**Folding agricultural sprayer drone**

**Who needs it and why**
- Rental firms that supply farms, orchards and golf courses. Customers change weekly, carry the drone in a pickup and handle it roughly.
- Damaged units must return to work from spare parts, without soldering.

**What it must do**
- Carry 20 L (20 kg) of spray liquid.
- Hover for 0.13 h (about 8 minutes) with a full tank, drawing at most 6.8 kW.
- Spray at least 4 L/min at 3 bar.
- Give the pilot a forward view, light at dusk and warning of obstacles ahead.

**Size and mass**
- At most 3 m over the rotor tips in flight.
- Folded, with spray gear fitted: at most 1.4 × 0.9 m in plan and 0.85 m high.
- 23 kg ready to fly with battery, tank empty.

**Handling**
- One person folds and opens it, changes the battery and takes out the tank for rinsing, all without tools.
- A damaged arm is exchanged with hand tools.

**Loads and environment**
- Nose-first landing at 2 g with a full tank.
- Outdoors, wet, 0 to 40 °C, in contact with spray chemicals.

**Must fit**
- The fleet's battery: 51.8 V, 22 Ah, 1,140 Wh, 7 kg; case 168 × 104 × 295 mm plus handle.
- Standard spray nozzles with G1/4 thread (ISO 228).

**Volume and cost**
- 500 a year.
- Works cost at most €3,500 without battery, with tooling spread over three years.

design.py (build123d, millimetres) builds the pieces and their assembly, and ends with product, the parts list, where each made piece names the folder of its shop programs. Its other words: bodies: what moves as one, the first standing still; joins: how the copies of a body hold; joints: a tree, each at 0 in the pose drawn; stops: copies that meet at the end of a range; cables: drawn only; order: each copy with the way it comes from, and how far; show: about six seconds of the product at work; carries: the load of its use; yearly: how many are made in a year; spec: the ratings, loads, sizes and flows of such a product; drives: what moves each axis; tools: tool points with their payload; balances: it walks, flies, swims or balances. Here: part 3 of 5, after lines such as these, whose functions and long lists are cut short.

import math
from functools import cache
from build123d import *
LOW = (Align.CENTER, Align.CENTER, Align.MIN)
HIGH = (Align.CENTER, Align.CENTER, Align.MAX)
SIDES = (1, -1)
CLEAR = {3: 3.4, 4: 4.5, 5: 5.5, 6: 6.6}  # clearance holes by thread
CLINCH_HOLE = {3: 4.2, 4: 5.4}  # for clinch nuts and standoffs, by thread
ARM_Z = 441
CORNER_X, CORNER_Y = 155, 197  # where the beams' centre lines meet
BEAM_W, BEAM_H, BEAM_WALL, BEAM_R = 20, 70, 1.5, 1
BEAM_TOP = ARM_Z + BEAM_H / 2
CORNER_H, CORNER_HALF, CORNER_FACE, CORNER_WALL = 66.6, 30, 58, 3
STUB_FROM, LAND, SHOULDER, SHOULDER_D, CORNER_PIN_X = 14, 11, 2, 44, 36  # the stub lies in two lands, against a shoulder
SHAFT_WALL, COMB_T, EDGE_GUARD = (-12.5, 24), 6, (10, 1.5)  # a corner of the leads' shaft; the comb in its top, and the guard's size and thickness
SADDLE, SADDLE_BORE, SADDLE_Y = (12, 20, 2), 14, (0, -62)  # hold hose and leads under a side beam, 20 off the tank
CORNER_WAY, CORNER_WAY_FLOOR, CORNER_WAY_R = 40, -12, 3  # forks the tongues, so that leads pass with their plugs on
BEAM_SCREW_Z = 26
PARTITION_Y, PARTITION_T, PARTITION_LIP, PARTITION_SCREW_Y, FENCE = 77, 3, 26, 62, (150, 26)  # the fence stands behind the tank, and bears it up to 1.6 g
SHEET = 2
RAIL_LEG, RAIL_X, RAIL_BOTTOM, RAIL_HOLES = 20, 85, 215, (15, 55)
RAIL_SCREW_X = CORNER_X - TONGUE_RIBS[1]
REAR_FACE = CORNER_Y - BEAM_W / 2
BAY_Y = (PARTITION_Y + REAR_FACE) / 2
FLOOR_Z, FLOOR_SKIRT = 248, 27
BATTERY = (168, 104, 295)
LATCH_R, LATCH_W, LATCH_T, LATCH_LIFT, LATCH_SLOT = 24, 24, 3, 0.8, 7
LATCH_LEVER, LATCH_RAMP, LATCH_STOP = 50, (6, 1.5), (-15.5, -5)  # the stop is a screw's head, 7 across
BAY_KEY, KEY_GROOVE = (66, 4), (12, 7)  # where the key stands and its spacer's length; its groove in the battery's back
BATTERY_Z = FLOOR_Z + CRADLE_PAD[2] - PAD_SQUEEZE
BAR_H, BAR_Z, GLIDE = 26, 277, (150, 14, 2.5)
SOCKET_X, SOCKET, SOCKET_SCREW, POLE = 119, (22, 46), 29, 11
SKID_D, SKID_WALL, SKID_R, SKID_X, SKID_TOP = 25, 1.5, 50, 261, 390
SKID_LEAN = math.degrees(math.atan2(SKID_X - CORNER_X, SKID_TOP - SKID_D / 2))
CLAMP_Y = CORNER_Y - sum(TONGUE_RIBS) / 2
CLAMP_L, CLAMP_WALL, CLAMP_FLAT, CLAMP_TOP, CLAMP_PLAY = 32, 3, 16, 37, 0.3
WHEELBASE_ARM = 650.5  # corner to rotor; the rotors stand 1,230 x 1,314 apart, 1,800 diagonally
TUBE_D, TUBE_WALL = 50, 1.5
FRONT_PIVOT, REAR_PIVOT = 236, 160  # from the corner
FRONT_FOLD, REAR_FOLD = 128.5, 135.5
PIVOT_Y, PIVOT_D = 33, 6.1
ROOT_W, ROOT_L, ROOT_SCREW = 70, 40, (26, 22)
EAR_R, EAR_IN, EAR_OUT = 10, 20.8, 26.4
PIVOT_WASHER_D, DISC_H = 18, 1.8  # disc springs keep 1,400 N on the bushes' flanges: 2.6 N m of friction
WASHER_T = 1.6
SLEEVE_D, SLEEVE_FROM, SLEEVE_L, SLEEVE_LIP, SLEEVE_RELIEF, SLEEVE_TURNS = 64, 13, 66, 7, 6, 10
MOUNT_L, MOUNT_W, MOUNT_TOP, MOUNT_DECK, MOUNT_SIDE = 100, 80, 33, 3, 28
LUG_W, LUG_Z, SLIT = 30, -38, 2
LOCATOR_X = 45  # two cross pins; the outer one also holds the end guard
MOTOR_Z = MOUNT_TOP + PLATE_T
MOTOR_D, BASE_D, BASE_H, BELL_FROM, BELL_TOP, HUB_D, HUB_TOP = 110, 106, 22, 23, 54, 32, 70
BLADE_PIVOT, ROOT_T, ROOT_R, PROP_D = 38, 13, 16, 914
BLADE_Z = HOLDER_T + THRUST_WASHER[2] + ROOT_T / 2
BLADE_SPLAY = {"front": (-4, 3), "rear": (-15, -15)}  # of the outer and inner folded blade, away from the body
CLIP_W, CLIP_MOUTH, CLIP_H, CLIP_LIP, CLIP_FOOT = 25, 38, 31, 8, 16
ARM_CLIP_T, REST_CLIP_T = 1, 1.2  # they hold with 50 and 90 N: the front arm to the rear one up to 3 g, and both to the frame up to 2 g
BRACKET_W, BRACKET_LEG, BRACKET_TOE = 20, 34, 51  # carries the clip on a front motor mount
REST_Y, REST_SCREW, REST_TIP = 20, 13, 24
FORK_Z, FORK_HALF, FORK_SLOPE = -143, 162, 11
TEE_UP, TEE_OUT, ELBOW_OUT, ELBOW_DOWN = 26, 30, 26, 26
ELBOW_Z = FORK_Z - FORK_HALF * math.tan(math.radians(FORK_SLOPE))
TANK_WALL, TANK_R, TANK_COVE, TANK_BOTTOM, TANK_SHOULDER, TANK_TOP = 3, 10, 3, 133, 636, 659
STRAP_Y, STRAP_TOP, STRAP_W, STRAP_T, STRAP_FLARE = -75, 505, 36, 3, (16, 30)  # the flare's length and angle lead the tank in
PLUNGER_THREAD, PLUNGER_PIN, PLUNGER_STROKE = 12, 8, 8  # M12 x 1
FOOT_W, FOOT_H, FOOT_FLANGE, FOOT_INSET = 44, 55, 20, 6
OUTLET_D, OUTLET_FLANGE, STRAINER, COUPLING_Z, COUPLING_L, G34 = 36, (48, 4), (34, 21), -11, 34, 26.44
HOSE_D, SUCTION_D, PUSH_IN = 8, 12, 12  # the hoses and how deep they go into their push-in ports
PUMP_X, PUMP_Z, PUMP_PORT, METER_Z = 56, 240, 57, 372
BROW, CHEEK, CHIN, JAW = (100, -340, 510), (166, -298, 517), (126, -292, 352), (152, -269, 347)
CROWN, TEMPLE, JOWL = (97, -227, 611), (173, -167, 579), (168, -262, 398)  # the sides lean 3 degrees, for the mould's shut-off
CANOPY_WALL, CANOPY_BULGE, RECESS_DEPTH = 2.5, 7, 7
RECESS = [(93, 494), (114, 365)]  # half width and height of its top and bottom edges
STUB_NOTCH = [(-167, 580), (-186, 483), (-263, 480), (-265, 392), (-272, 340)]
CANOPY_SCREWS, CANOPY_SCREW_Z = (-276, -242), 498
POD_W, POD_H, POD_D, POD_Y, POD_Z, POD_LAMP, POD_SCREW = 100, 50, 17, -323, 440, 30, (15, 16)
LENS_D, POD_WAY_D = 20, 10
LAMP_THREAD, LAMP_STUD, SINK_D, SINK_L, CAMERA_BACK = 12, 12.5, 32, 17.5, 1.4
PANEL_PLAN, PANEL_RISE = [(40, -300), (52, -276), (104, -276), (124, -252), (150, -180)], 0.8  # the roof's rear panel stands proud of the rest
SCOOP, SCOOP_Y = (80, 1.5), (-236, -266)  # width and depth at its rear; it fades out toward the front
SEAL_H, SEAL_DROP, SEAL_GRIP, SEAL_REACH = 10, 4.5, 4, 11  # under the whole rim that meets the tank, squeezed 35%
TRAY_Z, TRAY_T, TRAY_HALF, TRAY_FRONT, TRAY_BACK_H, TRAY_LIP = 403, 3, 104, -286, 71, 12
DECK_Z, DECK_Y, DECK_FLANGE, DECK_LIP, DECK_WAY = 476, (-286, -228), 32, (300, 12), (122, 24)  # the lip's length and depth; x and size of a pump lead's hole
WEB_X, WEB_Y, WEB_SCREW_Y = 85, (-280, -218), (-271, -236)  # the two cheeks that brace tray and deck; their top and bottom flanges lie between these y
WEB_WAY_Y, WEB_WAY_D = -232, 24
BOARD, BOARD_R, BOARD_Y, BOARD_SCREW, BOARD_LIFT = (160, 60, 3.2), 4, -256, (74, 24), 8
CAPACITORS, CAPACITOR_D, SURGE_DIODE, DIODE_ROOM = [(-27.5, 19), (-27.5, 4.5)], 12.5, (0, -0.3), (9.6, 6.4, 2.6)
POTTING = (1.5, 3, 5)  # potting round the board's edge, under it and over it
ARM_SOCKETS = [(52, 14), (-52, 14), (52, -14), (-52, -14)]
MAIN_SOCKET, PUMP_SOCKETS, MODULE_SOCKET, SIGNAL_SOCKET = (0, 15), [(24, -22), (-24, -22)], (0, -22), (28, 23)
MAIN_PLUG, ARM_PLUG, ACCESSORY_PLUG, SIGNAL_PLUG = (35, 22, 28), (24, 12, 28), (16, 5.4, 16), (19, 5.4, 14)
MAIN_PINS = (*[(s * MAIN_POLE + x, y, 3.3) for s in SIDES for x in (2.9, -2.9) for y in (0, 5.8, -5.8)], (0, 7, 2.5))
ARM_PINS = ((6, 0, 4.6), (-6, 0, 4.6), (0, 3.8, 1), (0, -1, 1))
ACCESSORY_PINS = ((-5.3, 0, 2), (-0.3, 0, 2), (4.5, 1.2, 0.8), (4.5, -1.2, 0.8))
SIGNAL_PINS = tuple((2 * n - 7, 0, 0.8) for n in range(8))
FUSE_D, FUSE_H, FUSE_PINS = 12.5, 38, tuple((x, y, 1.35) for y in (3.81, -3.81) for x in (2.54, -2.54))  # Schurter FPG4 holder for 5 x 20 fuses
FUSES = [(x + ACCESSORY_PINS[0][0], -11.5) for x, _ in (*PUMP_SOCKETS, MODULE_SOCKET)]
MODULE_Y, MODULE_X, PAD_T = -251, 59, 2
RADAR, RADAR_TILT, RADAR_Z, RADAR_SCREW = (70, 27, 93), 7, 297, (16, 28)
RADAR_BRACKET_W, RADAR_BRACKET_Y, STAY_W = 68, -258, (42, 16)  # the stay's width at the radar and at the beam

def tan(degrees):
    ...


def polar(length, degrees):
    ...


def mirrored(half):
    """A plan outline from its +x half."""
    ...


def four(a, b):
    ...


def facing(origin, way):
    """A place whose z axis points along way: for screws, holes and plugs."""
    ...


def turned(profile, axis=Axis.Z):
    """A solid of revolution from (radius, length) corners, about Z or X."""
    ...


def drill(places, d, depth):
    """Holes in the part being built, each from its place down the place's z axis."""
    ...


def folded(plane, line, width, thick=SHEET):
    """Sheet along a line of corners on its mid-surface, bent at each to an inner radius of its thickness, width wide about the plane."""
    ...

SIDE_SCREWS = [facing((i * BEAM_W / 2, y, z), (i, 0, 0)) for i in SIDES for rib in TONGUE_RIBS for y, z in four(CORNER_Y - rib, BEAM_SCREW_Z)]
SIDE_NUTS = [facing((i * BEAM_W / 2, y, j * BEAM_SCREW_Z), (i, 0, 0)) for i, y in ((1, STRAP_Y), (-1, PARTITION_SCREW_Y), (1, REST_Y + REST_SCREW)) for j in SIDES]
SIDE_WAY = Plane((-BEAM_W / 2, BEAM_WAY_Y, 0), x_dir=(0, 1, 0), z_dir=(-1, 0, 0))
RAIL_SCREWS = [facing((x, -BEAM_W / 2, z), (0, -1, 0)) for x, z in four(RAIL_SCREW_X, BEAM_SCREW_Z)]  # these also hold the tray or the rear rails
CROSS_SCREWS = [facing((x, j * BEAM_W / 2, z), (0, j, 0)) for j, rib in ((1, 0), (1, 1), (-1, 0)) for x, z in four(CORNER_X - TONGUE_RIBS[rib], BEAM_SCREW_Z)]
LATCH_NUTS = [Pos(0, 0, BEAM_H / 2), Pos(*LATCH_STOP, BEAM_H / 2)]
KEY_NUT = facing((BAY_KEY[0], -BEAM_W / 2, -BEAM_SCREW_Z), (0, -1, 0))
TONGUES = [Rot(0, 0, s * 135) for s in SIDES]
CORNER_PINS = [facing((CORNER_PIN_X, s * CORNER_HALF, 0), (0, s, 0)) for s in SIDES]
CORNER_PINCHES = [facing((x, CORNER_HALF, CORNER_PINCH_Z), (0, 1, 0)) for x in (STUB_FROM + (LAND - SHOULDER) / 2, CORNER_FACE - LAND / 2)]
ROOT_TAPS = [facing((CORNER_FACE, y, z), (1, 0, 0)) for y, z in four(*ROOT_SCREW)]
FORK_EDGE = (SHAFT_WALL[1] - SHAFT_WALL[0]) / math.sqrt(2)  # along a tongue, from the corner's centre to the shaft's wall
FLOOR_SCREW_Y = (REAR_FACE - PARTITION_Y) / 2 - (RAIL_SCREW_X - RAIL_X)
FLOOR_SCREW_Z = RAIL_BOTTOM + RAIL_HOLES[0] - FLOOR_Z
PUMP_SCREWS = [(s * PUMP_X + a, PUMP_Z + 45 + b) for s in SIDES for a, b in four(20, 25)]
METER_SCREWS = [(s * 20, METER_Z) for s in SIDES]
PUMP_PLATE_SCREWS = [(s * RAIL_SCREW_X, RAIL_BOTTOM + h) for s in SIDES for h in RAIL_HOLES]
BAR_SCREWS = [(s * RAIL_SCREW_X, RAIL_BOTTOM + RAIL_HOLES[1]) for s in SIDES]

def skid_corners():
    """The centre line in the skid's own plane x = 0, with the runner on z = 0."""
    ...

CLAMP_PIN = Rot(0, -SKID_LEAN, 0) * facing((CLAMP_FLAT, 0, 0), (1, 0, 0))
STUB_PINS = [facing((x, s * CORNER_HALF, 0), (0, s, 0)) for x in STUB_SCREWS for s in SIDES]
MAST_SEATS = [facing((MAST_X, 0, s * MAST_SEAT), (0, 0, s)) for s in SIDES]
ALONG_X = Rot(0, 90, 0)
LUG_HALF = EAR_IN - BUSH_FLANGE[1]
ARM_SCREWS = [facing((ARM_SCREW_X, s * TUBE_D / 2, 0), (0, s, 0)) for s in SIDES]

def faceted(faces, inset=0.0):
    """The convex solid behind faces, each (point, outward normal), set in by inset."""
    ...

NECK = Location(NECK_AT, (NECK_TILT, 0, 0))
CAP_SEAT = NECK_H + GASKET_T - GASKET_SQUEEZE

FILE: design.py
@cache
def make_tank_foot():
    """Its flange is hot-plate welded under the tank's floor."""
    with BuildPart() as p:
        with BuildSketch():
            with Locations((-FOOT_FLANGE / 2 - FOOT_INSET, 0)):
                RectangleRounded(FOOT_FLANGE, FOOT_W + 2, 3)
        extrude(amount=-3)
        for width, thick in ((FOOT_W, 4.2), (3.4, 16)):
            for z, shrink in ((-3, 0), (-FOOT_H, 1)):
                with BuildSketch(Plane.XY.offset(z)):
                    with Locations((-FOOT_INSET - 1 - 0.6 * shrink, 0)):
                        Rectangle(thick * (1 - 0.35 * shrink), width * (1 - (0.2 if width == FOOT_W else 0.35) * shrink), align=(Align.MAX, Align.CENTER))
            loft()
    return p.part


PLUNGER_AT = facing((STRAP_T, 0, STRAP_TOP), (1, 0, 0))
STRAP_HOLES = [facing((STRAP_T, 0, ARM_Z + s * BEAM_SCREW_Z), (1, 0, 0)) for s in SIDES]


@cache
def make_tank_strap():
    """Stands on a side beam's outer face, guides the tank down and carries the plunger that locks it in."""
    x, knee, flare = STRAP_T / 2, STRAP_TOP + 16, polar(*STRAP_FLARE)
    with BuildPart() as p:
        add(folded(Plane.XZ, [(x, ARM_Z - BEAM_H / 2), (x, knee), (x + flare[1], knee + flare[0])], STRAP_W, STRAP_T))
        drill(STRAP_HOLES, CLEAR[4], STRAP_T)
        drill([PLUNGER_AT], PLUNGER_THREAD, STRAP_T)
        with BuildSketch(Plane.YZ):
            with Locations((0, ARM_Z - 3)):
                RectangleRounded(STRAP_W - 16, 28, 6)
        extrude(amount=STRAP_T, mode=Mode.SUBTRACT)
    return p.part


@cache
def make_plunger_body():
    """Screwed into its strap, whose face lies on z = 0; the spring inside is left out."""
    bore, room = PLUNGER_PIN / 2 + 0.05, PLUNGER_PIN / 2 + 1.1
    with BuildPart() as p:
        with BuildSketch():
            RegularPolygon(7, 6, major_radius=False)
        extrude(amount=15)
        Cylinder(PLUNGER_THREAD / 2, STRAP_T, align=HIGH)
        drill([Pos(0, 0, 15)], 2 * bore, 15 + STRAP_T)
        drill([Pos(0, 0, PLUNGER_STROKE + 4)], 2 * room, PLUNGER_STROKE + 2)
    return p.part


@cache
def make_plunger_pin():
    """With its knob, which stays out when it is pulled and given a quarter turn."""
    r, tip = PLUNGER_PIN / 2, -STRAP_T - PLUNGER_STROKE
    return turned([(0, tip), (r - 0.8, tip), (r, tip + 0.8), (r, 2), (r + 1, 2), (r + 1, 4), (r, 4), (r, 15.2), (6, 15.2), (6, 19), (9, 21), (9, 24), (7, 25), (0, 25)])


@cache
def make_tank_outlet():
    """A threaded flange, flush with the floor of the sump."""
    with BuildPart() as p:
        Cylinder(OUTLET_D / 2, TANK_WALL, align=LOW)
        Cylinder(OUTLET_FLANGE[0] / 2, OUTLET_FLANGE[1], align=HIGH)
        Cylinder(G34 / 2, 3 * OUTLET_FLANGE[1], mode=Mode.SUBTRACT)
    return p.part


@cache
def make_tank_strainer():
    """Unscrews for draining and cleaning. Its screen is open right down to the sump's floor; the coupling's socket and valve point toward +y."""
    floor = OUTLET_FLANGE[1] + TANK_WALL
    with BuildPart() as p:
        Cylinder(G34 / 2, floor, align=LOW)
        Cylinder(11, floor + 24, align=LOW)
        with BuildSketch():
            RegularPolygon(STRAINER[0] / 2, 8, major_radius=False, rotation=22.5)
        extrude(amount=-STRAINER[1])
        with Locations(facing((0, 0, COUPLING_Z), (0, 1, 0))):
            Cylinder(10, STRAINER[0] / 2 + 8, align=LOW)
        drill([Pos(0, 0, floor + 22)], 18, floor + 22 + STRAINER[1] - 3)
        with Locations((0, 0, floor)):
            with PolarLocations(10, 4):
                Box(8, 10, 20, align=LOW, mode=Mode.SUBTRACT)
        drill([facing((0, STRAINER[0] / 2 + 8, COUPLING_Z), (0, 1, 0))], 15, STRAINER[0] / 2 + 8)
    return p.part


@cache
def make_suction_coupling():
    """Latches in the strainer's socket, from z = 0 down, and feeds two hoses; both halves shut when they part. The valves are left out."""
    with BuildPart() as p:
        add(turned([(0, -14), (6.8, -14), (7.45, -13), (7.45, 0), (0, 0)]))
        with BuildSketch():
            SlotOverall(38, 18)
        extrude(amount=COUPLING_L)
        with BuildSketch(Plane.XY.offset(6)):
            SlotOverall(30, 10)
        extrude(amount=10, mode=Mode.SUBTRACT)
        drill([Pos(0, 0, 8)], 10, 22)
        drill([Pos(s * 10, 0, COUPLING_L) for s in SIDES], 9, COUPLING_L - 10)
        drill([Pos(s * 10, 0, COUPLING_L) for s in SIDES], SUCTION_D, PUSH_IN)
    return p.part


@cache
def make_pump():
    """Its foot lies on y = 0; the inlet points down and the outlet up, both from the head, and both are push-in ports."""
    with BuildPart() as p:
        with Locations((0, 0, 45)):
            Box(52, 7, 62, align=(Align.CENTER, Align.MAX, Align.CENTER))
        with BuildSketch():
            with Locations((0, -33)):
                RectangleRounded(56, 56, 10)
        extrude(amount=30)
        with Locations((0, -28, 30)):
            Cylinder(22, 55, align=LOW)
        with Locations((0, -33, 0)):
            Cylinder(SUCTION_D / 2 + 3, 14, align=HIGH)
        with Locations((0, -PUMP_PORT, 12)):
            Cylinder(HOSE_D / 2 + 2.5, 34, align=LOW)
        drill([facing((x, 0, 45 + z), (0, 1, 0)) for x, z in four(20, 25)], 4, 7)
        drill([Pos(0, -33, 22)], 9, 36)
        drill([facing((0, -33, -14), (0, 0, -1))], SUCTION_D, PUSH_IN)
        drill([Pos(0, -PUMP_PORT, 46)], 6, 31)
        drill([Pos(0, -PUMP_PORT, 46)], HOSE_D, PUSH_IN)
        drill([facing((0, -33, 18), (0, 1, 0))], 5, PUMP_PORT - 33)  # past the check valves, which are left out
    return p.part


@cache
def make_flow_meter():
    """Two channels, each from an inlet below to two outlets at its side, all push-in ports; its back lies on y = 0."""
    with BuildPart() as p:
        Box(56, 50, 26, align=(Align.CENTER, Align.MAX, Align.CENTER))
        fillet(edges().filter_by(Axis.Y), 5)
        for s in SIDES:
            with Locations(facing((s * 16, -40, -13), (0, 0, -1)), *[facing((s * 28, y, 0), (s, 0, 0)) for y in (-38, -18)]):
                Cylinder(6.5, 10, align=LOW)
            ports = [facing((s * 16, -40, -23), (0, 0, -1)), *[facing((s * 38, y, 0), (s, 0, 0)) for y in (-38, -18)]]
            drill(ports, 6, 22)
            drill(ports, HOSE_D, PUSH_IN)
            with Locations((s * 16, -29, 0)):
                Box(14, 32, 12, mode=Mode.SUBTRACT)
        drill([facing((x, 0, 0), (0, 1, 0)) for x, _ in METER_SCREWS], 4, 8)
    return p.part


# Canopy

def facet(a, b, c):
    normal = (Vector(b) - Vector(a)).cross(Vector(c) - Vector(a))
    return a, normal * math.copysign(1, normal.dot(Vector(a) - Vector(0, -240, 480)))


def across(point):
    return (-point[0], *point[1:])


FRONT_FACET = facet(BROW, CHIN, across(BROW))
SIDE_FACET = facet(CHEEK, TEMPLE, JOWL)
CANOPY_BACK = -150
ROOF_CHORD = Vector(CROWN[1:]) - Vector(BROW[1:])
ROOF = Edge.make_three_point_arc(BROW[1:], Vector(BROW[1:]) + ROOF_CHORD / 2 + ROOF_CHORD.normalized().rotate(Axis.Z, 90) * CANOPY_BULGE, CROWN[1:])  # in y and z
RIM = [CROWN, (TEMPLE[0] - 3, TEMPLE[1] - 0.5, TEMPLE[2] + 1)]  # where the canopy meets the tank


def on_roof(y, depth):
    """The point in the middle of the roof's rear panel at y, depth under its face."""
    return Vector(0, y, ROOF.arc_center.Y + math.sqrt((ROOF.radius + PANEL_RISE - depth) ** 2 - (y - ROOF.arc_center.X) ** 2))


def on_front(x, z, depth):
    """The point at x and z that lies depth behind the canopy's front face."""
    point, normal = FRONT_FACET[0], FRONT_FACET[1].normalized()
    return Vector(x, point[1] - (depth + normal.Z * (z - point[2])) / normal.Y, z)


@cache
def canopy_form(inset):
    """The canopy's outside, or with inset its inside, before its back is trimmed."""
    half = [facet(BROW, CHEEK, CROWN), facet(CHEEK, TEMPLE, CROWN), facet(BROW, CHEEK, CHIN), SIDE_FACET, (JAW, (1, -0.06, -0.3))]
    whole = [*half, *[(across(p), across(tuple(n))) for p, n in half], FRONT_FACET, facet(CHIN, JAW, across(CHIN)), ((0, 0, CROWN[2] + 9), (0, -0.01, 1))]
    with BuildPart() as p:
        add(faceted([*whole, ((0, CANOPY_BACK + inset, 0), (0, 1, 0))], inset))
        with BuildSketch(Plane.YZ):
            with Locations(ROOF.arc_center):
                Circle(ROOF.radius - inset)
            with Locations((CROWN[1] + 10, 480)):
                Rectangle(100, 400, align=(Align.MIN, Align.CENTER))
        extrude(amount=200, both=True, mode=Mode.INTERSECT)
        with BuildPart(mode=Mode.SUBTRACT):
            for depth, grow in ((-1, 1.3 + inset * 0.6), (RECESS_DEPTH + inset, inset * 0.3 - 9)):
                (top_x, top_z), (low_x, low_z) = RECESS
                add(Face(Wire.make_polygon([on_front(x, z, depth) for x, z in mirrored([(low_x + grow, low_z - grow), (top_x + grow, top_z + grow)])])))
            loft()
        with BuildSketch(Plane.XZ.offset(-POD_Y - inset)):
            with Locations((0, POD_Z)):
                SlotOverall(POD_W + 2 - 2 * inset, POD_H + 2 - 2 * inset)
        extrude(amount=-34, taper=-8)
    return p.part


@cache
def canopy_opening():
    """What is trimmed off the back: room for the tank, the stubs and the skids."""
    with BuildPart() as p:
        with BuildSketch(Plane.YZ):
            Polygon((STUB_NOTCH[0][0] + 10, 650), *STUB_NOTCH, (STUB_NOTCH[-1][0], 300), (-100, 300), (-100, 650), align=None)
        extrude(amount=200, both=True)
        with BuildSketch(Plane.XY.offset(500)):
            Polygon(*mirrored([RIM[0][:2], RIM[1][:2], (RIM[1][0], -100)]), align=None)
        extrude(amount=150)
    return p.part


def canopy_side(s, y, z, inset=0.0):
    """A place on the canopy's side, or inset under it, with its z axis outward."""
    point, normal = SIDE_FACET[0], SIDE_FACET[1].normalized()
    x = point[0] - (normal.Y * (y - point[1]) + normal.Z * (z - point[2])) / normal.X
    at = Vector(x, y, z) - normal * inset
    return facing((s * at.X, at.Y, at.Z), (s * normal.X, normal.Y, normal.Z))


CANOPY_HOLES = [canopy_side(s, y, CANOPY_SCREW_Z) for s in SIDES for y in CANOPY_SCREWS]
POD = Plane((0, POD_Y, POD_Z), x_dir=(1, 0, 0), z_dir=(0, -1, 0)).location
POD_EYES = [(-POD_LAMP, 0), (0, 0), (POD_LAMP, 0)]


@cache
def canopy_outside():
    """With the roof's rear panel and the scoop in it."""
    rear, front = on_roof(SCOOP_Y[0], SCOOP[1]), on_roof(SCOOP_Y[1], 0)
    with BuildPart() as p:
        with BuildSketch(Plane.XY.offset(BROW[2] + 20)):
            Polygon(*mirrored([*PANEL_PLAN, (PANEL_PLAN[-1][0], CANOPY_BACK)]), align=None)
        extrude(amount=CROWN[2] - BROW[2])
        add(canopy_form(-PANEL_RISE), mode=Mode.INTERSECT)
        add(canopy_form(0))
        with BuildSketch(Plane(rear, x_dir=(1, 0, 0), z_dir=(front - rear).cross(Vector(1, 0, 0)))):
            Polygon(*mirrored([(SCOOP[0] / 2 + 3, -50), (SCOOP[0] / 2, 0)]), align=None)
        extrude(amount=5, mode=Mode.SUBTRACT)
    return p.part


@cache
def canopy_moulding():
    with BuildPart() as p:
        add(canopy_outside())
        add(canopy_form(CANOPY_WALL), mode=Mode.SUBTRACT)
        add(canopy_opening(), mode=Mode.SUBTRACT)
        drill([POD * Pos(x, y) for x, y in POD_EYES[::2]], LAMP_THREAD + 0.6, CANOPY_WALL)
        drill([POD * Pos(x, y) for x, y in four(*POD_SCREW)], 3.2, CANOPY_WALL)
    return p.part


@cache
def make_canopy():
    with BuildPart() as p:
        add(canopy_moulding())
        drill([POD], POD_WAY_D, CANOPY_WALL)
        drill([at * Pos(0, 0, 1) for at in CANOPY_HOLES], CLEAR[3], CANOPY_WALL + 2)
    return p.part


@cache
def make_canopy_seal():
    """Stuck under the rim; drawn as it is before the tank presses it."""
    slant = (Vector(RIM[1][:2]) - Vector(RIM[0][:2])).normalized().rotate(Axis.Z, 90)
    mitre = (slant + (0, 1)) / (1 + slant.Y)
    stations = [(Vector(RIM[1]) - (Vector(RIM[1]) - Vector(RIM[0])).normalized() * 4, slant), (Vector(RIM[0]), mitre)]
    stations += [(Vector(across(tuple(at))), Vector(-way.X, way.Y)) for at, way in reversed(stations)]
    with BuildPart() as p:
        for at, way in stations:
            add(Face(Wire.make_polygon([at + way * reach - (0, 0, SEAL_DROP + down) for reach, down in ((-SEAL_GRIP, SEAL_H), (SEAL_REACH, SEAL_H), (SEAL_REACH, 0), (-SEAL_GRIP, 0))])))
        loft(ruled=True)
        add(make_canopy(), mode=Mode.SUBTRACT)
    return p.part


POD_FACE = POD_D - 2.5


@cache
def make_camera_pod():
    """Drawn along z from the canopy forward."""
    with BuildPart() as p:
        with BuildSketch():
            SlotOverall(POD_W, POD_H)
        extrude(amount=POD_D, taper=3)
        fillet(faces().sort_by(Axis.Z)[-1].edges(), 2.5)
        with BuildSketch(Plane.XY.offset(POD_D)):
            SlotOverall(POD_W - 16, POD_H - 18)
        extrude(amount=POD_FACE - POD_D, taper=30, mode=Mode.SUBTRACT)
        with BuildSketch():
            SlotOverall(POD_W - 4.4, POD_H - 4.4)
        extrude(amount=POD_FACE - 1.8, taper=3, mode=Mode.SUBTRACT)
        with Locations(*POD_EYES):
            Cone(LENS_D / 2 + 1.7, LENS_D / 2 + 1.9, POD_FACE - 1, align=LOW)
            Cone(LENS_D / 2 + 0.25, LENS_D / 2 + 0.1, POD_FACE - 1.8, align=LOW, mode=Mode.SUBTRACT)
            Cylinder(LENS_D / 2 - 1.5, POD_D, align=LOW, mode=Mode.SUBTRACT)
        with Locations(*four(*POD_SCREW)):
            Cone(2.9, 3.1, POD_FACE - 1, align=LOW)
            Cone(1.2, 1.1, 11, align=LOW, mode=Mode.SUBTRACT)
    return p.part


def eye(back, shoulder, dome):
    """A round module behind a window of the pod, with its lens standing dome proud of the pod's sunken face."""
    return turned([*back, (LENS_D / 2, shoulder), (LENS_D / 2 - 1.7, shoulder), (LENS_D / 2 - 1.7, POD_FACE), (5, POD_FACE + 0.7 * dome), (0, POD_FACE + dome)])


@cache
def make_camera():
    """A foam ring, squeezed 30%, presses it against the pod."""
    return eye([(0, CAMERA_BACK), (LENS_D / 2, CAMERA_BACK)], POD_FACE - 1.8, 3)


@cache
def make_lamp():
    """Its stud passes through the canopy."""
    return eye([(0, -LAMP_STUD), (LAMP_THREAD / 2, -LAMP_STUD), (LAMP_THREAD / 2, 0), (LENS_D / 2, 0)], POD_FACE - 2.2, 1.5)


@cache
def make_lamp_sink():
    """Screws onto the lamp's stud, in the open air behind the canopy's wall."""
    with BuildPart() as p:
        Cylinder(8.5, SINK_L, align=LOW)
        with Locations(*[(0, 0, z) for z in range(4, 17, 3)]):
            Cylinder(SINK_D / 2, 1, align=LOW)
        Cylinder(LAMP_THREAD / 2, SINK_L, align=LOW, mode=Mode.SUBTRACT)
    return p.part


# Electronics bay

FRONT_FACE = -CORNER_Y - BEAM_W / 2
WEB_SCREWS = [(s * RAIL_SCREW_X, y) for s in SIDES for y in WEB_SCREW_Y]
RADAR_BRACKET_SCREWS = [(s * 20, -244) for s in SIDES]
TRAY_WAY, TRAY_WAY_D = Pos(0, -222, TRAY_Z + TRAY_T), 12  # for the radar's two leads


@cache
def make_avionics_tray():
    """Its floor is held on all four sides, by its back, its lip and the two cheeks."""
    z, front, back = TRAY_Z + TRAY_T / 2, TRAY_FRONT + TRAY_T / 2, FRONT_FACE - TRAY_T / 2
    with BuildPart() as p:
        add(folded(Plane.YZ, [(front, TRAY_Z - TRAY_LIP), (front, z), (back, z), (back, TRAY_Z + TRAY_BACK_H)], 2 * TRAY_HALF, TRAY_T))
        drill([facing((x, FRONT_FACE, ARM_Z + z), (0, 1, 0)) for x, z in four(RAIL_SCREW_X, BEAM_SCREW_Z)], CLEAR[4], TRAY_T)
        drill([Pos(x, y, TRAY_Z + TRAY_T) for x, y in WEB_SCREWS], CLEAR[4], TRAY_T)
        drill([Pos(x, y, TRAY_Z + TRAY_T) for x, y in RADAR_BRACKET_SCREWS], CLEAR[4], TRAY_T)
        drill([TRAY_WAY], TRAY_WAY_D, TRAY_T)
        with BuildSketch(Plane.XZ.offset(-FRONT_FACE)):
            with Locations((0, ARM_Z - 20)):
                RectangleRounded(160, BEAM_H, 10, align=(Align.CENTER, Align.MIN))
        extrude(amount=TRAY_T, mode=Mode.SUBTRACT)
    return p.part


BOARD_POSTS = [(x, BOARD_Y + y) for x, y in four(*BOARD_SCREW)]
DECK_NUTS = [canopy_side(s, y, CANOPY_SCREW_Z, CANOPY_WALL) for s in SIDES for y in CANOPY_SCREWS]


@cache
def make_board_deck():
    """Carries the power board; its two flanges follow the canopy's sides and take its screws, and its lip stiffens it out to them."""
    with BuildPart() as p:
        for inset, mode in ((0, Mode.ADD), (SHEET, Mode.SUBTRACT)):
            with BuildPart(mode=mode):
                walls = [(at.position, Plane(at).z_dir) for at in DECK_NUTS[::2]]
                add(faceted([*walls, ((0, 0, DECK_Z), (0, 0, -1)), ((0, 0, 600), (0, 0, 1)), ((0, -320, 0), (0, -1, 0)), ((0, -200, 0), (0, 1, 0))], inset))
                fillet([e for e in faces().sort_by(Axis.Z)[0].edges() if abs(e.center().X) > 100], 2 * SHEET - inset)
        with Locations((0, sum(DECK_Y) / 2, DECK_Z)):
            Box(400, DECK_Y[1] - DECK_Y[0], DECK_FLANGE, align=LOW, mode=Mode.INTERSECT)
        front, z = DECK_Y[0] - 1.5 * SHEET, DECK_Z + SHEET / 2
        add(folded(Plane.YZ, [(DECK_Y[0] + 5, z), (front, z), (front, DECK_Z - DECK_LIP[1])], DECK_LIP[0]))
        drill([Pos(x, y, DECK_Z + SHEET) for x, y in WEB_SCREWS], CLEAR[4], SHEET)
        drill([Pos(x, y, DECK_Z + SHEET) for x, y in BOARD_POSTS], CLINCH_HOLE[3], SHEET)
        drill(DECK_NUTS, CLINCH_HOLE[3], SHEET)
        with BuildSketch(Plane.XY.offset(DECK_Z)):
            with Locations((0, sum(DECK_Y) / 2)):
                RectangleRounded(124, 34, 8)
                with GridLocations(2 * DECK_WAY[0], 1, 2, 1):
                    Circle(DECK_WAY[1] / 2)
        extrude(amount=SHEET, mode=Mode.SUBTRACT)
    return p.part


WEB_H = DECK_Z - TRAY_Z - TRAY_T
WEB_NUTS = [facing((RAIL_SCREW_X, y, s * (WEB_H / 2 - SHEET)), (0, 0, -s)) for s in SIDES for y in WEB_SCREW_Y]
WEB_WAY = facing((WEB_X + SHEET, WEB_WAY_Y, 0), (1, 0, 0))


@cache
def make_tray_cheek():
    """Boxes tray and deck in, and takes the nose's weight straight to the beam's screws. z = 0 is its middle; turned over, it serves the other side."""
    back, (start, end) = FRONT_FACE - TRAY_T, WEB_Y
    with BuildPart() as p:
        for inset, mode in ((0, Mode.ADD), (SHEET, Mode.SUBTRACT)):
            with BuildPart(mode=mode):
                with Locations((WEB_X + inset, start, 0)):
                    Box(TRAY_HALF - WEB_X - inset, end - start, WEB_H - 2 * inset, align=(Align.MIN, Align.MIN, Align.CENTER))
                fillet(edges().filter_by(Axis.Y).group_by(Axis.X)[0], 2 * SHEET - inset)
            with BuildPart(mode=mode):
                with Locations((WEB_X + inset, end, 0)):
                    Box(TRAY_HALF - WEB_X - inset, back - inset - end, WEB_H - 4 * SHEET, align=(Align.MIN, Align.MIN, Align.CENTER))
                fillet(edges().filter_by(Axis.Z).sort_by_distance((WEB_X, back, 0))[0], 2 * SHEET - inset)
        drill([facing((RAIL_SCREW_X, back, s * BEAM_SCREW_Z), (0, 1, 0)) for s in SIDES], CLEAR[4], SHEET)
        drill(WEB_NUTS, CLINCH_HOLE[4], SHEET)
        drill([WEB_WAY], WEB_WAY_D, SHEET)
    return p.part


@cache
def clinch_nut(d):
    shank, (body, high) = CLINCH_HOLE[d] / 2, {3: (3.15, 1.5), 4: (3.95, 2)}[d]
    return turned([(d / 2, -0.9), (shank, -0.9), (shank, 0), (body, 0), (body, high), (d / 2, high)])


BOARD_PLUGS = (([MAIN_SOCKET], MAIN_PLUG, MAIN_PINS), (ARM_SOCKETS, ARM_PLUG, ARM_PINS), ([*PUMP_SOCKETS, MODULE_SOCKET], ACCESSORY_PLUG, ACCESSORY_PINS), ([SIGNAL_SOCKET], SIGNAL_PLUG, SIGNAL_PINS))


@cache
def make_power_board():
    with BuildPart() as p:
        with BuildSketch():
            RectangleRounded(*BOARD[:2], BOARD_R)
            with Locations(*four(*BOARD_SCREW)):
                Circle(1.6, mode=Mode.SUBTRACT)
            for sockets, _, pins in (*BOARD_PLUGS, (FUSES, FUSE_D, FUSE_PINS)):
                for x, y, hole in pins:
                    with Locations(*[(a + x, b + y) for a, b in sockets]):
                        Circle(hole / 2, mode=Mode.SUBTRACT)
        extrude(amount=BOARD[2])
    return p.part


@cache
def keyed_plug(length, width, high, pins=()):
    """A board socket with its plug seated; two cut corners key it."""
    with BuildPart() as p:
        with BuildSketch():
            Rectangle(length, width)
            chamfer(vertices().group_by(Axis.X)[0], width / 3.5)
        extrude(amount=high)
        with BuildSketch(Plane.XY.offset(high / 2)):
            Rectangle(length + 1, width + 1)
            Rectangle(length - 1, width - 1, mode=Mode.SUBTRACT)
        extrude(amount=0.6, mode=Mode.SUBTRACT)
        for x, y, hole in pins:
            with Locations((x, y)):
                Cylinder(hole / 2 - 0.1, BOARD[2] + 1, align=HIGH)
    return p.part


@cache
def make_fuse_holder():
    """Upright, with its fuse inside; its slotted screw cap stands clear of the potting."""
    r = FUSE_D / 2
    with BuildPart() as p:
        add(turned([(0, 0), (r, 0), (r, FUSE_H - 8), (r - 1, FUSE_H - 8), (r - 1, FUSE_H - 7), (r - 0.3, FUSE_H - 7), (r - 0.3, FUSE_H - 0.5), (r - 0.8, FUSE_H), (0, FUSE_H)]))
        with Locations((0, 0, FUSE_H)):
            Box(FUSE_D, 1.2, 1.5, align=HIGH, mode=Mode.SUBTRACT)
        with Locations(*[pin[:2] for pin in FUSE_PINS]):
            Cylinder(FUSE_PINS[0][2] / 2 - 0.1, BOARD[2] + 1, align=HIGH)
    return p.part

@cache
def make_board_potting():
    """Poured round the tested board in a form: it buries every pad and pin, and leaves the plugs' mouths, the fuses' caps, the capacitors' vents and the four screws free.
    The hollows round the small parts are left out."""
    edge, under, over = POTTING
    with BuildPart() as p:
        with BuildSketch(Plane.XY.offset(-under)):
            RectangleRounded(BOARD[0] + 2 * edge, BOARD[1] + 2 * edge, BOARD_R + edge)
            with Locations(*four(BOARD_SCREW[0] + 4, BOARD_SCREW[1] + 4)):
                RectangleRounded(15, 15, 3.5, mode=Mode.SUBTRACT)
        extrude(amount=under + BOARD[2] + over)
        with BuildSketch():
            RectangleRounded(*BOARD[:2], BOARD_R)
        extrude(amount=BOARD[2], mode=Mode.SUBTRACT)
        drill([Pos(*at, BOARD[2] + over) for at in CAPACITORS], CAPACITOR_D, over)
        with Locations((*SURGE_DIODE, BOARD[2])):
            Box(*DIODE_ROOM, align=LOW, mode=Mode.SUBTRACT)
        add([Pos(*at, BOARD[2]) * keyed_plug(*size, pins) for sockets, size, pins in BOARD_PLUGS for at in sockets], mode=Mode.SUBTRACT)
        add([Pos(*at, BOARD[2]) * make_fuse_holder() for at in FUSES], mode=Mode.SUBTRACT)
    return p.part


def module_sockets(length, width, high, sockets):
    """Their places on a module's lid, in two rows, the front one first."""
    row = math.ceil(sockets / 2)
    return [((n % row - (row - 1) / 2) * (length - 4) / row, (n // row - 0.5) * (width - 16), high) for n in range(sockets)]


@cache
def module(length, width, high, sockets):
    """A sealed module with a keyed socket for each of its leads."""
    with BuildPart() as p:
        with BuildSketch():
            RectangleRounded(length, width, 4)
        extrude(amount=high)
        chamfer(faces().sort_by(Axis.Z)[-1].edges(), 1.5)
        with Locations(*module_sockets(length, width, high, sockets)):
            Box(8, 5, 4, align=LOW)
    return p.part


@cache
def pad(length, width, thick=PAD_T):
    with BuildPart() as p:
        with BuildSketch():
            RectangleRounded(length, width, 3)
        extrude(amount=thick)
    return p.part


RADAR_AT = Pos(0, RADAR_BRACKET_Y - (TRAY_Z - SHEET / 2 - RADAR_Z) * tan(RADAR_TILT), RADAR_Z) * Rot(-RADAR_TILT, 0, 0)
RADAR_SCREWS = [RADAR_AT * facing((x, SHEET / 2, z), (0, 1, 0)) for x, z in four(*RADAR_SCREW)]
STAY_SCREWS = [at * Pos(0, 0, SHEET) for at in RADAR_SCREWS[1::2]]
STAY_TOP = facing((0, -CORNER_Y, ARM_Z - BEAM_H / 2 - SHEET), (0, 0, -1))


def behind_radar(depth, z):
    """y and z of a point so far behind the bracket's mid-surface."""
    return tuple((RADAR_AT * Pos(0, depth, z)).position)[1:]


@cache
def make_radar_bracket():
    z = TRAY_Z - SHEET / 2
    with BuildPart() as p:
        add(folded(Plane.YZ, [(-236, z), (RADAR_BRACKET_Y, z), behind_radar(0, -RADAR_SCREW[1] - 6)], RADAR_BRACKET_W))
        drill([Pos(x, y, TRAY_Z) for x, y in RADAR_BRACKET_SCREWS], CLEAR[4], SHEET)
        drill(RADAR_SCREWS, CLEAR[3], SHEET)
        drill([RADAR_AT * facing((0, SHEET / 2, 14), (0, 1, 0))], 12, SHEET)
    return p.part


STAY_KNEES = [behind_radar(SHEET, 8 - RADAR_SCREW[1]), (-CORNER_Y - 8.5, STAY_TOP.position.Z + SHEET / 2)]


@cache
def make_radar_stay():
    """Braces the radar's foot back to the cross beam, so that it can't swing."""
    (_, low), (_, high) = STAY_KNEES
    with BuildPart() as p:
        add(folded(Plane.YZ, [behind_radar(SHEET, -RADAR_SCREW[1] - 6), *STAY_KNEES, (6 - CORNER_Y, high)], STAY_W[0]))
        with BuildSketch(Plane(Vector(0, *STAY_KNEES[0]), x_dir=(1, 0, 0), z_dir=Vector(1, 0, 0).cross(Vector(0, *STAY_KNEES[1]) - Vector(0, *STAY_KNEES[0])))):
            for s in SIDES:
                Polygon((s * STAY_W[0] / 2, 4), (s * STAY_W[1] / 2, 50), (s * STAY_W[1] / 2, 2 * (high - low)), (s * STAY_W[0] / 2, 2 * (high - low)), align=None)
        extrude(amount=STAY_W[0], both=True, mode=Mode.SUBTRACT)
        drill(STAY_SCREWS, CLEAR[3], SHEET)
        drill([STAY_TOP], CLEAR[4], SHEET)
    return p.part


@cache
def make_radar():
    """Its back lies on y = 0."""
    with BuildPart() as p:
        Box(*RADAR, align=(Align.CENTER, Align.MAX, Align.CENTER))
        fillet(edges().filter_by(Axis.Y), 3)
        with Locations(*[(s * RADAR[0] / 2, -RADAR[1] / 2 + 2, 0) for s in SIDES]):
            Box(4, RADAR[1] - 12, RADAR[2] - 14, mode=Mode.SUBTRACT)
        drill([facing((x, 0, z), (0, 1, 0)) for x, z in four(*RADAR_SCREW)], 3, 8)
    return p.part


@cache
def make_satellite_antenna():
    return turned([(0, -8), (4, -8), (4, 0), (14.5, 0), (14.5, 22), (13, 26), (12, 72), (10.5, 74), (0, 74)])


@cache
def make_whip_antenna():
    return turned([(0, -8), (4, -8), (4, 0), (6.5, 0), (6.5, 20), (4.5, 24), (3.5, 68), (2.6, 143), (1.5, 145), (0, 145)])


@cache
def make_blanking_plug():
    return turned([(0, -8), (4, -8), (4, 0), (7, 0), (6, 2), (0, 2)])


@cache
def make_battery():
    """14 pouch cells in a case, with a handle; its back has a slot for the latch and a groove for the bay's key."""
    with BuildPart() as p:
        with BuildSketch():
            RectangleRounded(*BATTERY[:2], 8)
        extrude(amount=BATTERY[2])
        chamfer(faces().sort_by(Axis.Z)[-1].edges(), 5)
        chamfer(faces().sort_by(Axis.Z)[0].edges(), 2)
        with BuildSketch(Plane.XZ.offset(-32)):
            with Locations((0, BATTERY[2] + 8)):
                RectangleRounded(160, 44, 8)
                RectangleRounded(120, 22, 6, mode=Mode.SUBTRACT)
        extrude(amount=14, both=True)
        with Locations((0, BATTERY[1] / 2, BEAM_TOP + LATCH_LIFT - BATTERY_Z)):
            Box(56, 28, LATCH_SLOT, align=LOW, mode=Mode.SUBTRACT)
        with Locations((BAY_KEY[0], BATTERY[1] / 2, 0)):
            Box(KEY_GROOVE[0], 2 * KEY_GROOVE[1], BEAM_TOP - BATTERY_Z - 30, align=LOW, mode=Mode.SUBTRACT)
        with Locations(*[(x, s * BATTERY[1] / 2, 110) for x in (-45, -15, 15, 45) for s in SIDES]):
            Box(14, 4, 170, mode=Mode.SUBTRACT)
    return p.part


@cache
def make_battery_socket():
    """Anti-spark panel socket; its flange lies on z = 0, with y up."""
    with BuildPart() as p:
        with BuildSketch():
            RectangleRounded(SOCKET[0] + 3, 2 * SOCKET_SCREW + 10, 4)
        extrude(amount=5)
        with BuildSketch(Plane.XY.offset(-10)):
            RectangleRounded(*SOCKET, 3)
        extrude(amount=24)
        drill([facing((0, s * SOCKET_SCREW, 0), (0, 0, -1)) for s in SIDES], 3, 5)
        drill([Pos(0, s * POLE, 14) for s in SIDES], 12, 13)
    return p.part


@cache
def make_battery_plug():
    with BuildPart() as p:
        add(keyed_plug(*SOCKET[::-1], 26))
        with GridLocations(2 * POLE, 1, 2, 1):
            Cylinder(6, 12, align=HIGH)
    return p.part


# Places. Arms are listed front left, front right, rear left, rear right.

class Arm:
    def __init__(self, name, side, end):
        self.name, self.side, self.front = name, side, end < 0
        self.hand = -side * end  # 1: it folds anticlockwise seen from above
        self.spin = self.hand  # 1: its rotor turns anticlockwise
        self.pivot, self.fold = (FRONT_PIVOT, FRONT_FOLD) if self.front else (REAR_PIVOT, REAR_FOLD)
        self.corner = Location((side * CORNER_X, end * CORNER_Y, ARM_Z), math.degrees(math.atan2(end, side)))
        self.over = Rot(90 - 90 * self.hand, 0, 0)
        self.stub = self.corner * Pos(self.pivot, 0, 0)
        self.pin = self.stub * Pos(0, self.hand * PIVOT_Y, 0)
        self.root = self.pin * Rot(0, 0, self.hand * self.fold) * Pos(0, -self.hand * PIVOT_Y, 0)
        self.axis = self.root * Pos(WHEELBASE_ARM - self.pivot, 0, 0)
        self.motor = self.axis * Pos(0, 0, MOTOR_Z)
        self.holder = self.motor * Pos(0, 0, HUB_TOP) * Rot(0, 0, 90)
        self.head = self.axis * Pos(0, 0, LUG_Z)
        self.tee = self.axis * Pos(0, 0, FORK_Z)
        self.elbows = [self.axis * Rot(0, 0, turn) * Pos(0, FORK_HALF, ELBOW_Z) for turn in (0, 180)]
        self.nozzles = [at * Pos(0, 0, -ELBOW_DOWN) for at in self.elbows]
        splay = BLADE_SPLAY["front" if self.front else "rear"]
        self.bolts = [self.axis * Pos(0, s * self.hand * BLADE_PIVOT, MOTOR_Z + HUB_TOP) for s in (-1, 1)]  # outer, inner
        self.blades = [at * Pos(0, 0, BLADE_Z) * Rot(0, 0, 180 + self.hand * turn) for at, turn in zip(self.bolts, splay)]
        self.spread = [self.hand * (s * 90 - turn) for s, turn in zip(SIDES, splay)]  # from folded to straight


ARMS = [Arm("front left", 1, -1), Arm("front right", -1, -1), Arm("rear left", 1, 1), Arm("rear right", -1, 1)]
FRONT_ARMS, REAR_ARMS = ARMS[:2], ARMS[2:]
CLIP_SKEW = 270 - REAR_FOLD - FRONT_FOLD  # between two folded arms
REAR_ROOT = (FRONT_ARMS[0].axis.inverse() * REAR_ARMS[0].root).position  # as the folded front arm sees it
BRACKET_H = round(REAR_ROOT.Y - REAR_ROOT.X * tan(CLIP_SKEW) - CLIP_H / polar(1, CLIP_SKEW)[0] - MOUNT_SIDE, 1)
BRACKET_CLIP = Location((0, BRACKET_H), CLIP_SKEW) * Rot(-90, 0, 0)
REST_FACE = CORNER_X + BEAM_W / 2
REST_L = round(REAR_ARMS[0].root.position.X + (REST_Y + REST_SCREW - REAR_ARMS[0].root.position.Y) * tan(REAR_FOLD - 135) - CLIP_H - REST_FACE, 1)
REST_CLIP = Location((REST_L, REST_SCREW), 135 - REAR_FOLD) * Plane.YZ.location


@cache
def spring_clip(wall):
    """A spring clip that snaps round a folded arm, with flared lips; drawn along z from its foot."""
    r, mouth = TUBE_D / 2, CLIP_MOUTH / 2
    throat = CLIP_H + math.sqrt(r ** 2 - mouth ** 2)
    with BuildPart() as p:
        with BuildSketch(Plane.YZ):
            for grow, mode in ((wall, Mode.ADD), (0, Mode.SUBTRACT)):
                with BuildSketch(mode=mode):
                    with Locations((0, CLIP_H)):
                        Circle(r + grow)
                    foot, flare = CLIP_FOOT / 2 - wall + grow, mouth + 1.4 * grow
                    Polygon(*mirrored([(foot, wall - grow), (foot, CLIP_H)]), align=None)
                    Polygon(*mirrored([(flare, throat - 4), (flare, throat), (flare + CLIP_LIP, throat + CLIP_LIP)]), align=None)
            with Locations((0, throat + CLIP_LIP - 1)):
                Rectangle(2 * TUBE_D, r, align=(Align.CENTER, Align.MIN), mode=Mode.SUBTRACT)
        extrude(amount=CLIP_W / 2, both=True)
        drill([Pos(0, 0, wall)], CLEAR[4], wall)
    return p.part


@cache
def make_clip_bracket():
    """Stands on the cross pins of a front motor mount, whose flank lies on y = 0, with its clip square to the folded rear arm.
    So near the rear arm's pivot, the front arm pulls on it by half its own lever."""
    t = SHEET / 2
    half = [(BRACKET_TOE, t), (BRACKET_LEG, t)]
    top = [(x, BRACKET_H + x * tan(CLIP_SKEW) - t / polar(1, CLIP_SKEW)[0]) for x in (CLIP_W / 2 + 4, -CLIP_W / 2 - 4)]
    with BuildPart() as p:
        add(folded(Plane.XY, [*half, *top, *mirrored(half)[2:]], BRACKET_W))
        drill([BRACKET_CLIP, *[facing((s * LOCATOR_X, SHEET, 0), (0, 1, 0)) for s in SIDES]], CLEAR[4], SHEET)
    return p.part


@cache
def make_arm_rest():
    """Stands out from a side beam and carries the clip for the folded rear arm."""
    t = SHEET / 2
    tip, knee = (tuple((REST_CLIP * Pos(x, 0, -t)).position)[:2] for x in (10, -REST_SCREW))
    with BuildPart() as p:
        add(folded(Plane.XY, [(t, REST_SCREW + 7), (t, knee[1]), knee, tip], BEAM_H - 4))
        with BuildSketch(Plane.XZ):
            for s in SIDES:
                Polygon((12, s * (BEAM_H / 2 - 2)), (REST_L - 12, s * REST_TIP / 2), (REST_L + 1, s * REST_TIP / 2), (REST_L + 1, s * BEAM_H / 2), (12, s * BEAM_H / 2), align=None)
            with BuildSketch():
                Polygon((16, -22), (REST_L - 24, -5), (REST_L - 24, 5), (16, 22), align=None)
                fillet(vertices(), 4)
        extrude(amount=REST_L, both=True, mode=Mode.SUBTRACT)
        drill([REST_CLIP, *[facing((SHEET, REST_SCREW, s * BEAM_SCREW_Z), (1, 0, 0)) for s in SIDES]], CLEAR[4], SHEET)
    return p.part


SIDE_BEAMS = [Pos(s * CORNER_X, 0, ARM_Z) * Rot(0, 90 - 90 * s, 0) for s in SIDES]
CROSS_BEAMS = [Pos(0, -CORNER_Y, ARM_Z) * Rot(0, 180, 0), Pos(0, CORNER_Y, ARM_Z)]  # the front one lies turned over: the latch's seat takes the radar's stay
SKIDS = [Pos(s * SKID_X, 0, SKID_D / 2) * Rot(0, -s * SKID_LEAN, 0) for s in SIDES]
SKID_CLAMPS = [Pos(s * CORNER_X, e * CLAMP_Y, SKID_TOP) * Rot(0, 0, 90 - 90 * s) for s in SIDES for e in (-1, 1)]
RAILS = [Pos(RAIL_X, PARTITION_Y, RAIL_BOTTOM), Pos(-RAIL_X, PARTITION_Y, RAIL_BOTTOM) * Rot(0, 0, 90),
         Pos(RAIL_X, REAR_FACE, RAIL_BOTTOM) * Rot(0, 0, -90), Pos(-RAIL_X, REAR_FACE, RAIL_BOTTOM) * Rot(0, 0, 180)]
FRONT_RAIL_BOLTS = [(x, ARM_Z + z) for x, z in four(RAIL_SCREW_X, BEAM_SCREW_Z)] + PUMP_PLATE_SCREWS
PUMP_FACE = PARTITION_Y - SHEET
LATCH_AT = Pos(0, CORNER_Y, BEAM_TOP)
CAP_AT = NECK * Pos(0, 0, CAP_SEAT)
BOARD_AT = Pos(0, BOARD_Y, DECK_Z + BOARD_LIFT)
ON_BOARD = BOARD_AT * Pos(0, 0, BOARD[2])
ON_TRAY = Pos(0, MODULE_Y, TRAY_Z + TRAY_T)
BATTERY_SOCKET_AT = Plane((SOCKET_X, PARTITION_Y, ARM_Z), x_dir=(-1, 0, 0), z_dir=(0, 1, 0)).location
SUPPLY_AT, RADIO_AT = (ON_TRAY * Pos(s * MODULE_X, 0, 0) for s in SIDES)
STRAPS = [Pos(s * REST_FACE, STRAP_Y, 0) * Rot(0, 0, 90 - 90 * s) for s in SIDES]
RESTS = [at * Pos(BEAM_W / 2, REST_Y, 0) for at in SIDE_BEAMS]
FC_AT = ON_TRAY * Pos(0, -13, 0)
CLIP_BRACKETS = [a.axis * a.over * Pos(0, MOUNT_SIDE, 0) for a in FRONT_ARMS]
CHEEKS = [Pos(0, 0, TRAY_Z + TRAY_T + WEB_H / 2) * Rot(0, 90 - 90 * s, 0) for s in SIDES]
SADDLES = [[*[Pos(s * CORNER_X, y, ARM_Z - BEAM_H / 2) * Rot(0, 180, 0) for y in SADDLE_Y], Pos(s * CORNER_X, -CLAMP_Y, SKID_TOP) * Rot(0, 180 - s * SKID_LEAN, 0) * Pos(0, 0, CLAMP_FLAT)] for s in SIDES]

AT = {
    "Side beam": SIDE_BEAMS,
    "Cross beam": CROSS_BEAMS,
    "Corner block": [a.corner for a in ARMS],
    "Cross beam screw, thread lock": [at * s for at in CROSS_BEAMS for s in CROSS_SCREWS],
    "Side beam screw, thread lock": [at * s for at in SIDE_BEAMS for s in SIDE_SCREWS if (at * s).position.Z > ARM_Z],
    "Skid clamp screw, thread lock": [at * s * Pos(0, 0, CLAMP_WALL) for at in SIDE_BEAMS for s in SIDE_SCREWS if (at * s).position.Z < ARM_Z],
    "Beam rivet nut": [at * n for at in SIDE_BEAMS for n in SIDE_NUTS] + [CROSS_BEAMS[1] * n for n in (*LATCH_NUTS, KEY_NUT)] + [CROSS_BEAMS[0] * LATCH_NUTS[0]],
    "Beam grommet": [at * SIDE_WAY.location for at in SIDE_BEAMS],
    "Corner grommet": [a.corner * facing((STUB_FROM - SHOULDER, 0, 0), (-1, 0, 0)) for a in ARMS],
    "Edge guard": [a.corner * TONGUES[a.hand < 0] * Pos(FORK_EDGE, 0, CORNER_WAY / 2) for a in FRONT_ARMS],
    "Lead comb": [a.corner * Pos(0, 0, (CORNER_H - COMB_T) / 2) * a.over for a in FRONT_ARMS],
    "Cable saddle": SADDLES[0] + SADDLES[1],
    "Arm rest": RESTS,
    "Rest screw, thread lock": [at * n * Pos(0, 0, SHEET) for at in SIDE_BEAMS for n in SIDE_NUTS[4:]],
    "Rest clip": [at * REST_CLIP for at in RESTS],
    "Rest bolt": [at * REST_CLIP * Pos(0, 0, REST_CLIP_T) for at in RESTS],
    "Rest nut": [at * REST_CLIP * facing((0, 0, -SHEET), (0, 0, -1)) for at in RESTS],
    "Skid": SKIDS,
    "Skid clamp": SKID_CLAMPS,
    "Skid plug": [at * facing(end, (0, -end[1], 0)) for at in SKIDS for end in (skid_corners()[0], skid_corners()[-1])],
    "Skid bolt": [at * CLAMP_PIN for at in SKID_CLAMPS],
    "Skid nut": [at * CLAMP_PIN * Pos(0, 0, -2 * CLAMP_FLAT) * Rot(180, 0, 0) for at in SKID_CLAMPS],
    "Partition": [Pos(0, PARTITION_Y, ARM_Z)],
    "Partition screw, thread lock": [at * n * Pos(0, 0, PARTITION_T) for at in SIDE_BEAMS for n in SIDE_NUTS[2:4]],
    "Partition bolt": [facing((x, PARTITION_Y - PARTITION_T, z), (0, -1, 0)) for x, z in FRONT_RAIL_BOLTS[:4]],
    "Battery rail": RAILS,
    "Rail bolt": [facing((x, PUMP_FACE, z), (0, -1, 0)) for x, z in PUMP_PLATE_SCREWS] + [facing((x, REAR_FACE + SHEET, z), (0, 1, 0)) for x, z in BAR_SCREWS],
    "Rail nut": [facing((x, PARTITION_Y + SHEET, z), (0, 1, 0)) for x, z in FRONT_RAIL_BOLTS] + [facing((x, REAR_FACE - SHEET, z), (0, -1, 0)) for x, z in BAR_SCREWS],
    "Cradle bar": [Pos(0, REAR_FACE + SHEET, 0) * Rot(90, 0, 0)],
    "Glide strip": [Pos(0, y, z) * Rot(90 * s, 0, 0) for s, y in ((-1, PARTITION_Y), (1, REAR_FACE)) for z in (BAR_Z, ARM_Z + BEAM_SCREW_Z)],
    "Rail screw, thread lock": [CROSS_BEAMS[1] * n * Pos(0, 0, SHEET) for n in RAIL_SCREWS],
    "Battery floor": [Pos(0, BAY_Y, FLOOR_Z)],
    "Floor bolt": [facing((i * (RAIL_X + SHEET), BAY_Y + y, FLOOR_Z + FLOOR_SCREW_Z), (i, 0, 0)) for i, y in four(1, FLOOR_SCREW_Y)],
    "Floor nut": [facing((i * (RAIL_X - SHEET), BAY_Y + y, FLOOR_Z + FLOOR_SCREW_Z), (-i, 0, 0)) for i, y in four(1, FLOOR_SCREW_Y)],
    "Cradle pad": [Pos(x, BAY_Y + y, FLOOR_Z) for x, y in four(60, 43)],
    "Key spacer": [CROSS_BEAMS[1] * KEY_NUT],
    "Key screw, thread lock": [CROSS_BEAMS[1] * KEY_NUT * Pos(0, 0, BAY_KEY[1])],
    "Latch stop screw, thread lock": [LATCH_AT * Pos(LATCH_STOP)],
    "Battery": [Pos(0, BAY_Y, BATTERY_Z)],
    "Latch washer": [LATCH_AT],
    "Battery latch": [LATCH_AT * Pos(0, 0, LATCH_LIFT)],
    "Latch screw": [LATCH_AT * Pos(0, 0, LATCH_LIFT + LATCH_T)],
    "Battery socket": [BATTERY_SOCKET_AT],
    "Socket screw, thread lock": [BATTERY_SOCKET_AT * facing((0, s * SOCKET_SCREW, -PARTITION_T), (0, 0, -1)) for s in SIDES],
    "Battery plug": [BATTERY_SOCKET_AT * Pos(0, 0, 14) * Rot(0, 0, 90)],
    "Pump plate": [Pos(0, PARTITION_Y, 0) * Rot(90, 0, 0)],
    "Pump": [Pos(s * PUMP_X, PUMP_FACE, PUMP_Z) for s in SIDES],
    "Flow meter": [Pos(0, PUMP_FACE, METER_Z)],
    "Pump screw, thread lock": [facing((x, PARTITION_Y, z), (0, 1, 0)) for x, z in PUMP_SCREWS + METER_SCREWS],
    "Stub root": [a.corner * Pos(CORNER_FACE + ROOT_L, 0, 0) * Rot(0, 90, 0) for a in FRONT_ARMS],
    "Root screw, thread lock": [a.corner * s * Pos(0, 0, ROOT_L) for a in FRONT_ARMS for s in ROOT_TAPS],
    "Front stub": [a.stub for a in FRONT_ARMS],
    "Rear stub": [a.stub for a in REAR_ARMS],
    "Stub pin": [at for a in ARMS for at in (a.stub * STUB_PINS[0], a.stub * STUB_PINS[2], a.corner * CORNER_PINS[0])],
    "Hinge socket": [a.stub * a.over for a in ARMS],
    "Stub screw, thread lock": [at for a in ARMS for at in (*[a.stub * s for s in STUB_PINS], *[a.corner * s for s in CORNER_PINS])],
    "Corner pinch screw, thread lock": [a.corner * at for a in ARMS for at in CORNER_PINCHES],
    "Root socket": [a.stub for a in ARMS],
    "Root plug": [a.stub for a in ARMS],
    "Hose union": [a.stub for a in ARMS],
    "Mast insert": [a.stub * at for a in ARMS for at in MAST_SEATS[:1 + a.front]],
    "Satellite antenna": [a.stub * MAST_SEATS[0] for a in FRONT_ARMS],
    "Whip antenna": [a.stub * MAST_SEATS[1] for a in FRONT_ARMS],
    "Blanking plug": [a.stub * MAST_SEATS[0] for a in REAR_ARMS],
    "Pivot bolt": [a.pin * Pos(0, 0, EAR_OUT + WASHER_T) for a in ARMS],
    "Ear washer": [a.pin * facing((0, 0, s * EAR_OUT), (0, 0, s)) for a in ARMS for s in SIDES],
    "Pivot spring": [a.pin * facing((0, 0, -EAR_OUT - WASHER_T), (0, 0, -1)) for a in ARMS],
    "Pivot nut": [a.pin * facing((0, 0, -EAR_OUT - WASHER_T - DISC_H), (0, 0, -1)) for a in ARMS],
    "Pivot bush": [a.pin * facing((0, 0, s * LUG_HALF), (0, 0, s)) for a in ARMS for s in SIDES],
    "Hinge plug": [a.root * a.over for a in ARMS],
    "Plug pin": [a.root * ARM_SCREWS[0] for a in ARMS],
    "Lock sleeve": [a.root * a.over * Pos(SLEEVE_FROM, 0, 0) * ALONG_X for a in ARMS],
    "Sleeve O-ring": [a.root * Pos(SLEEVE_FROM + SLEEVE_L - SLEEVE_LIP / 2, 0, 0) * ALONG_X for a in ARMS],
    "Arm screw, thread lock": [a.root * s for a in ARMS for s in ARM_SCREWS],
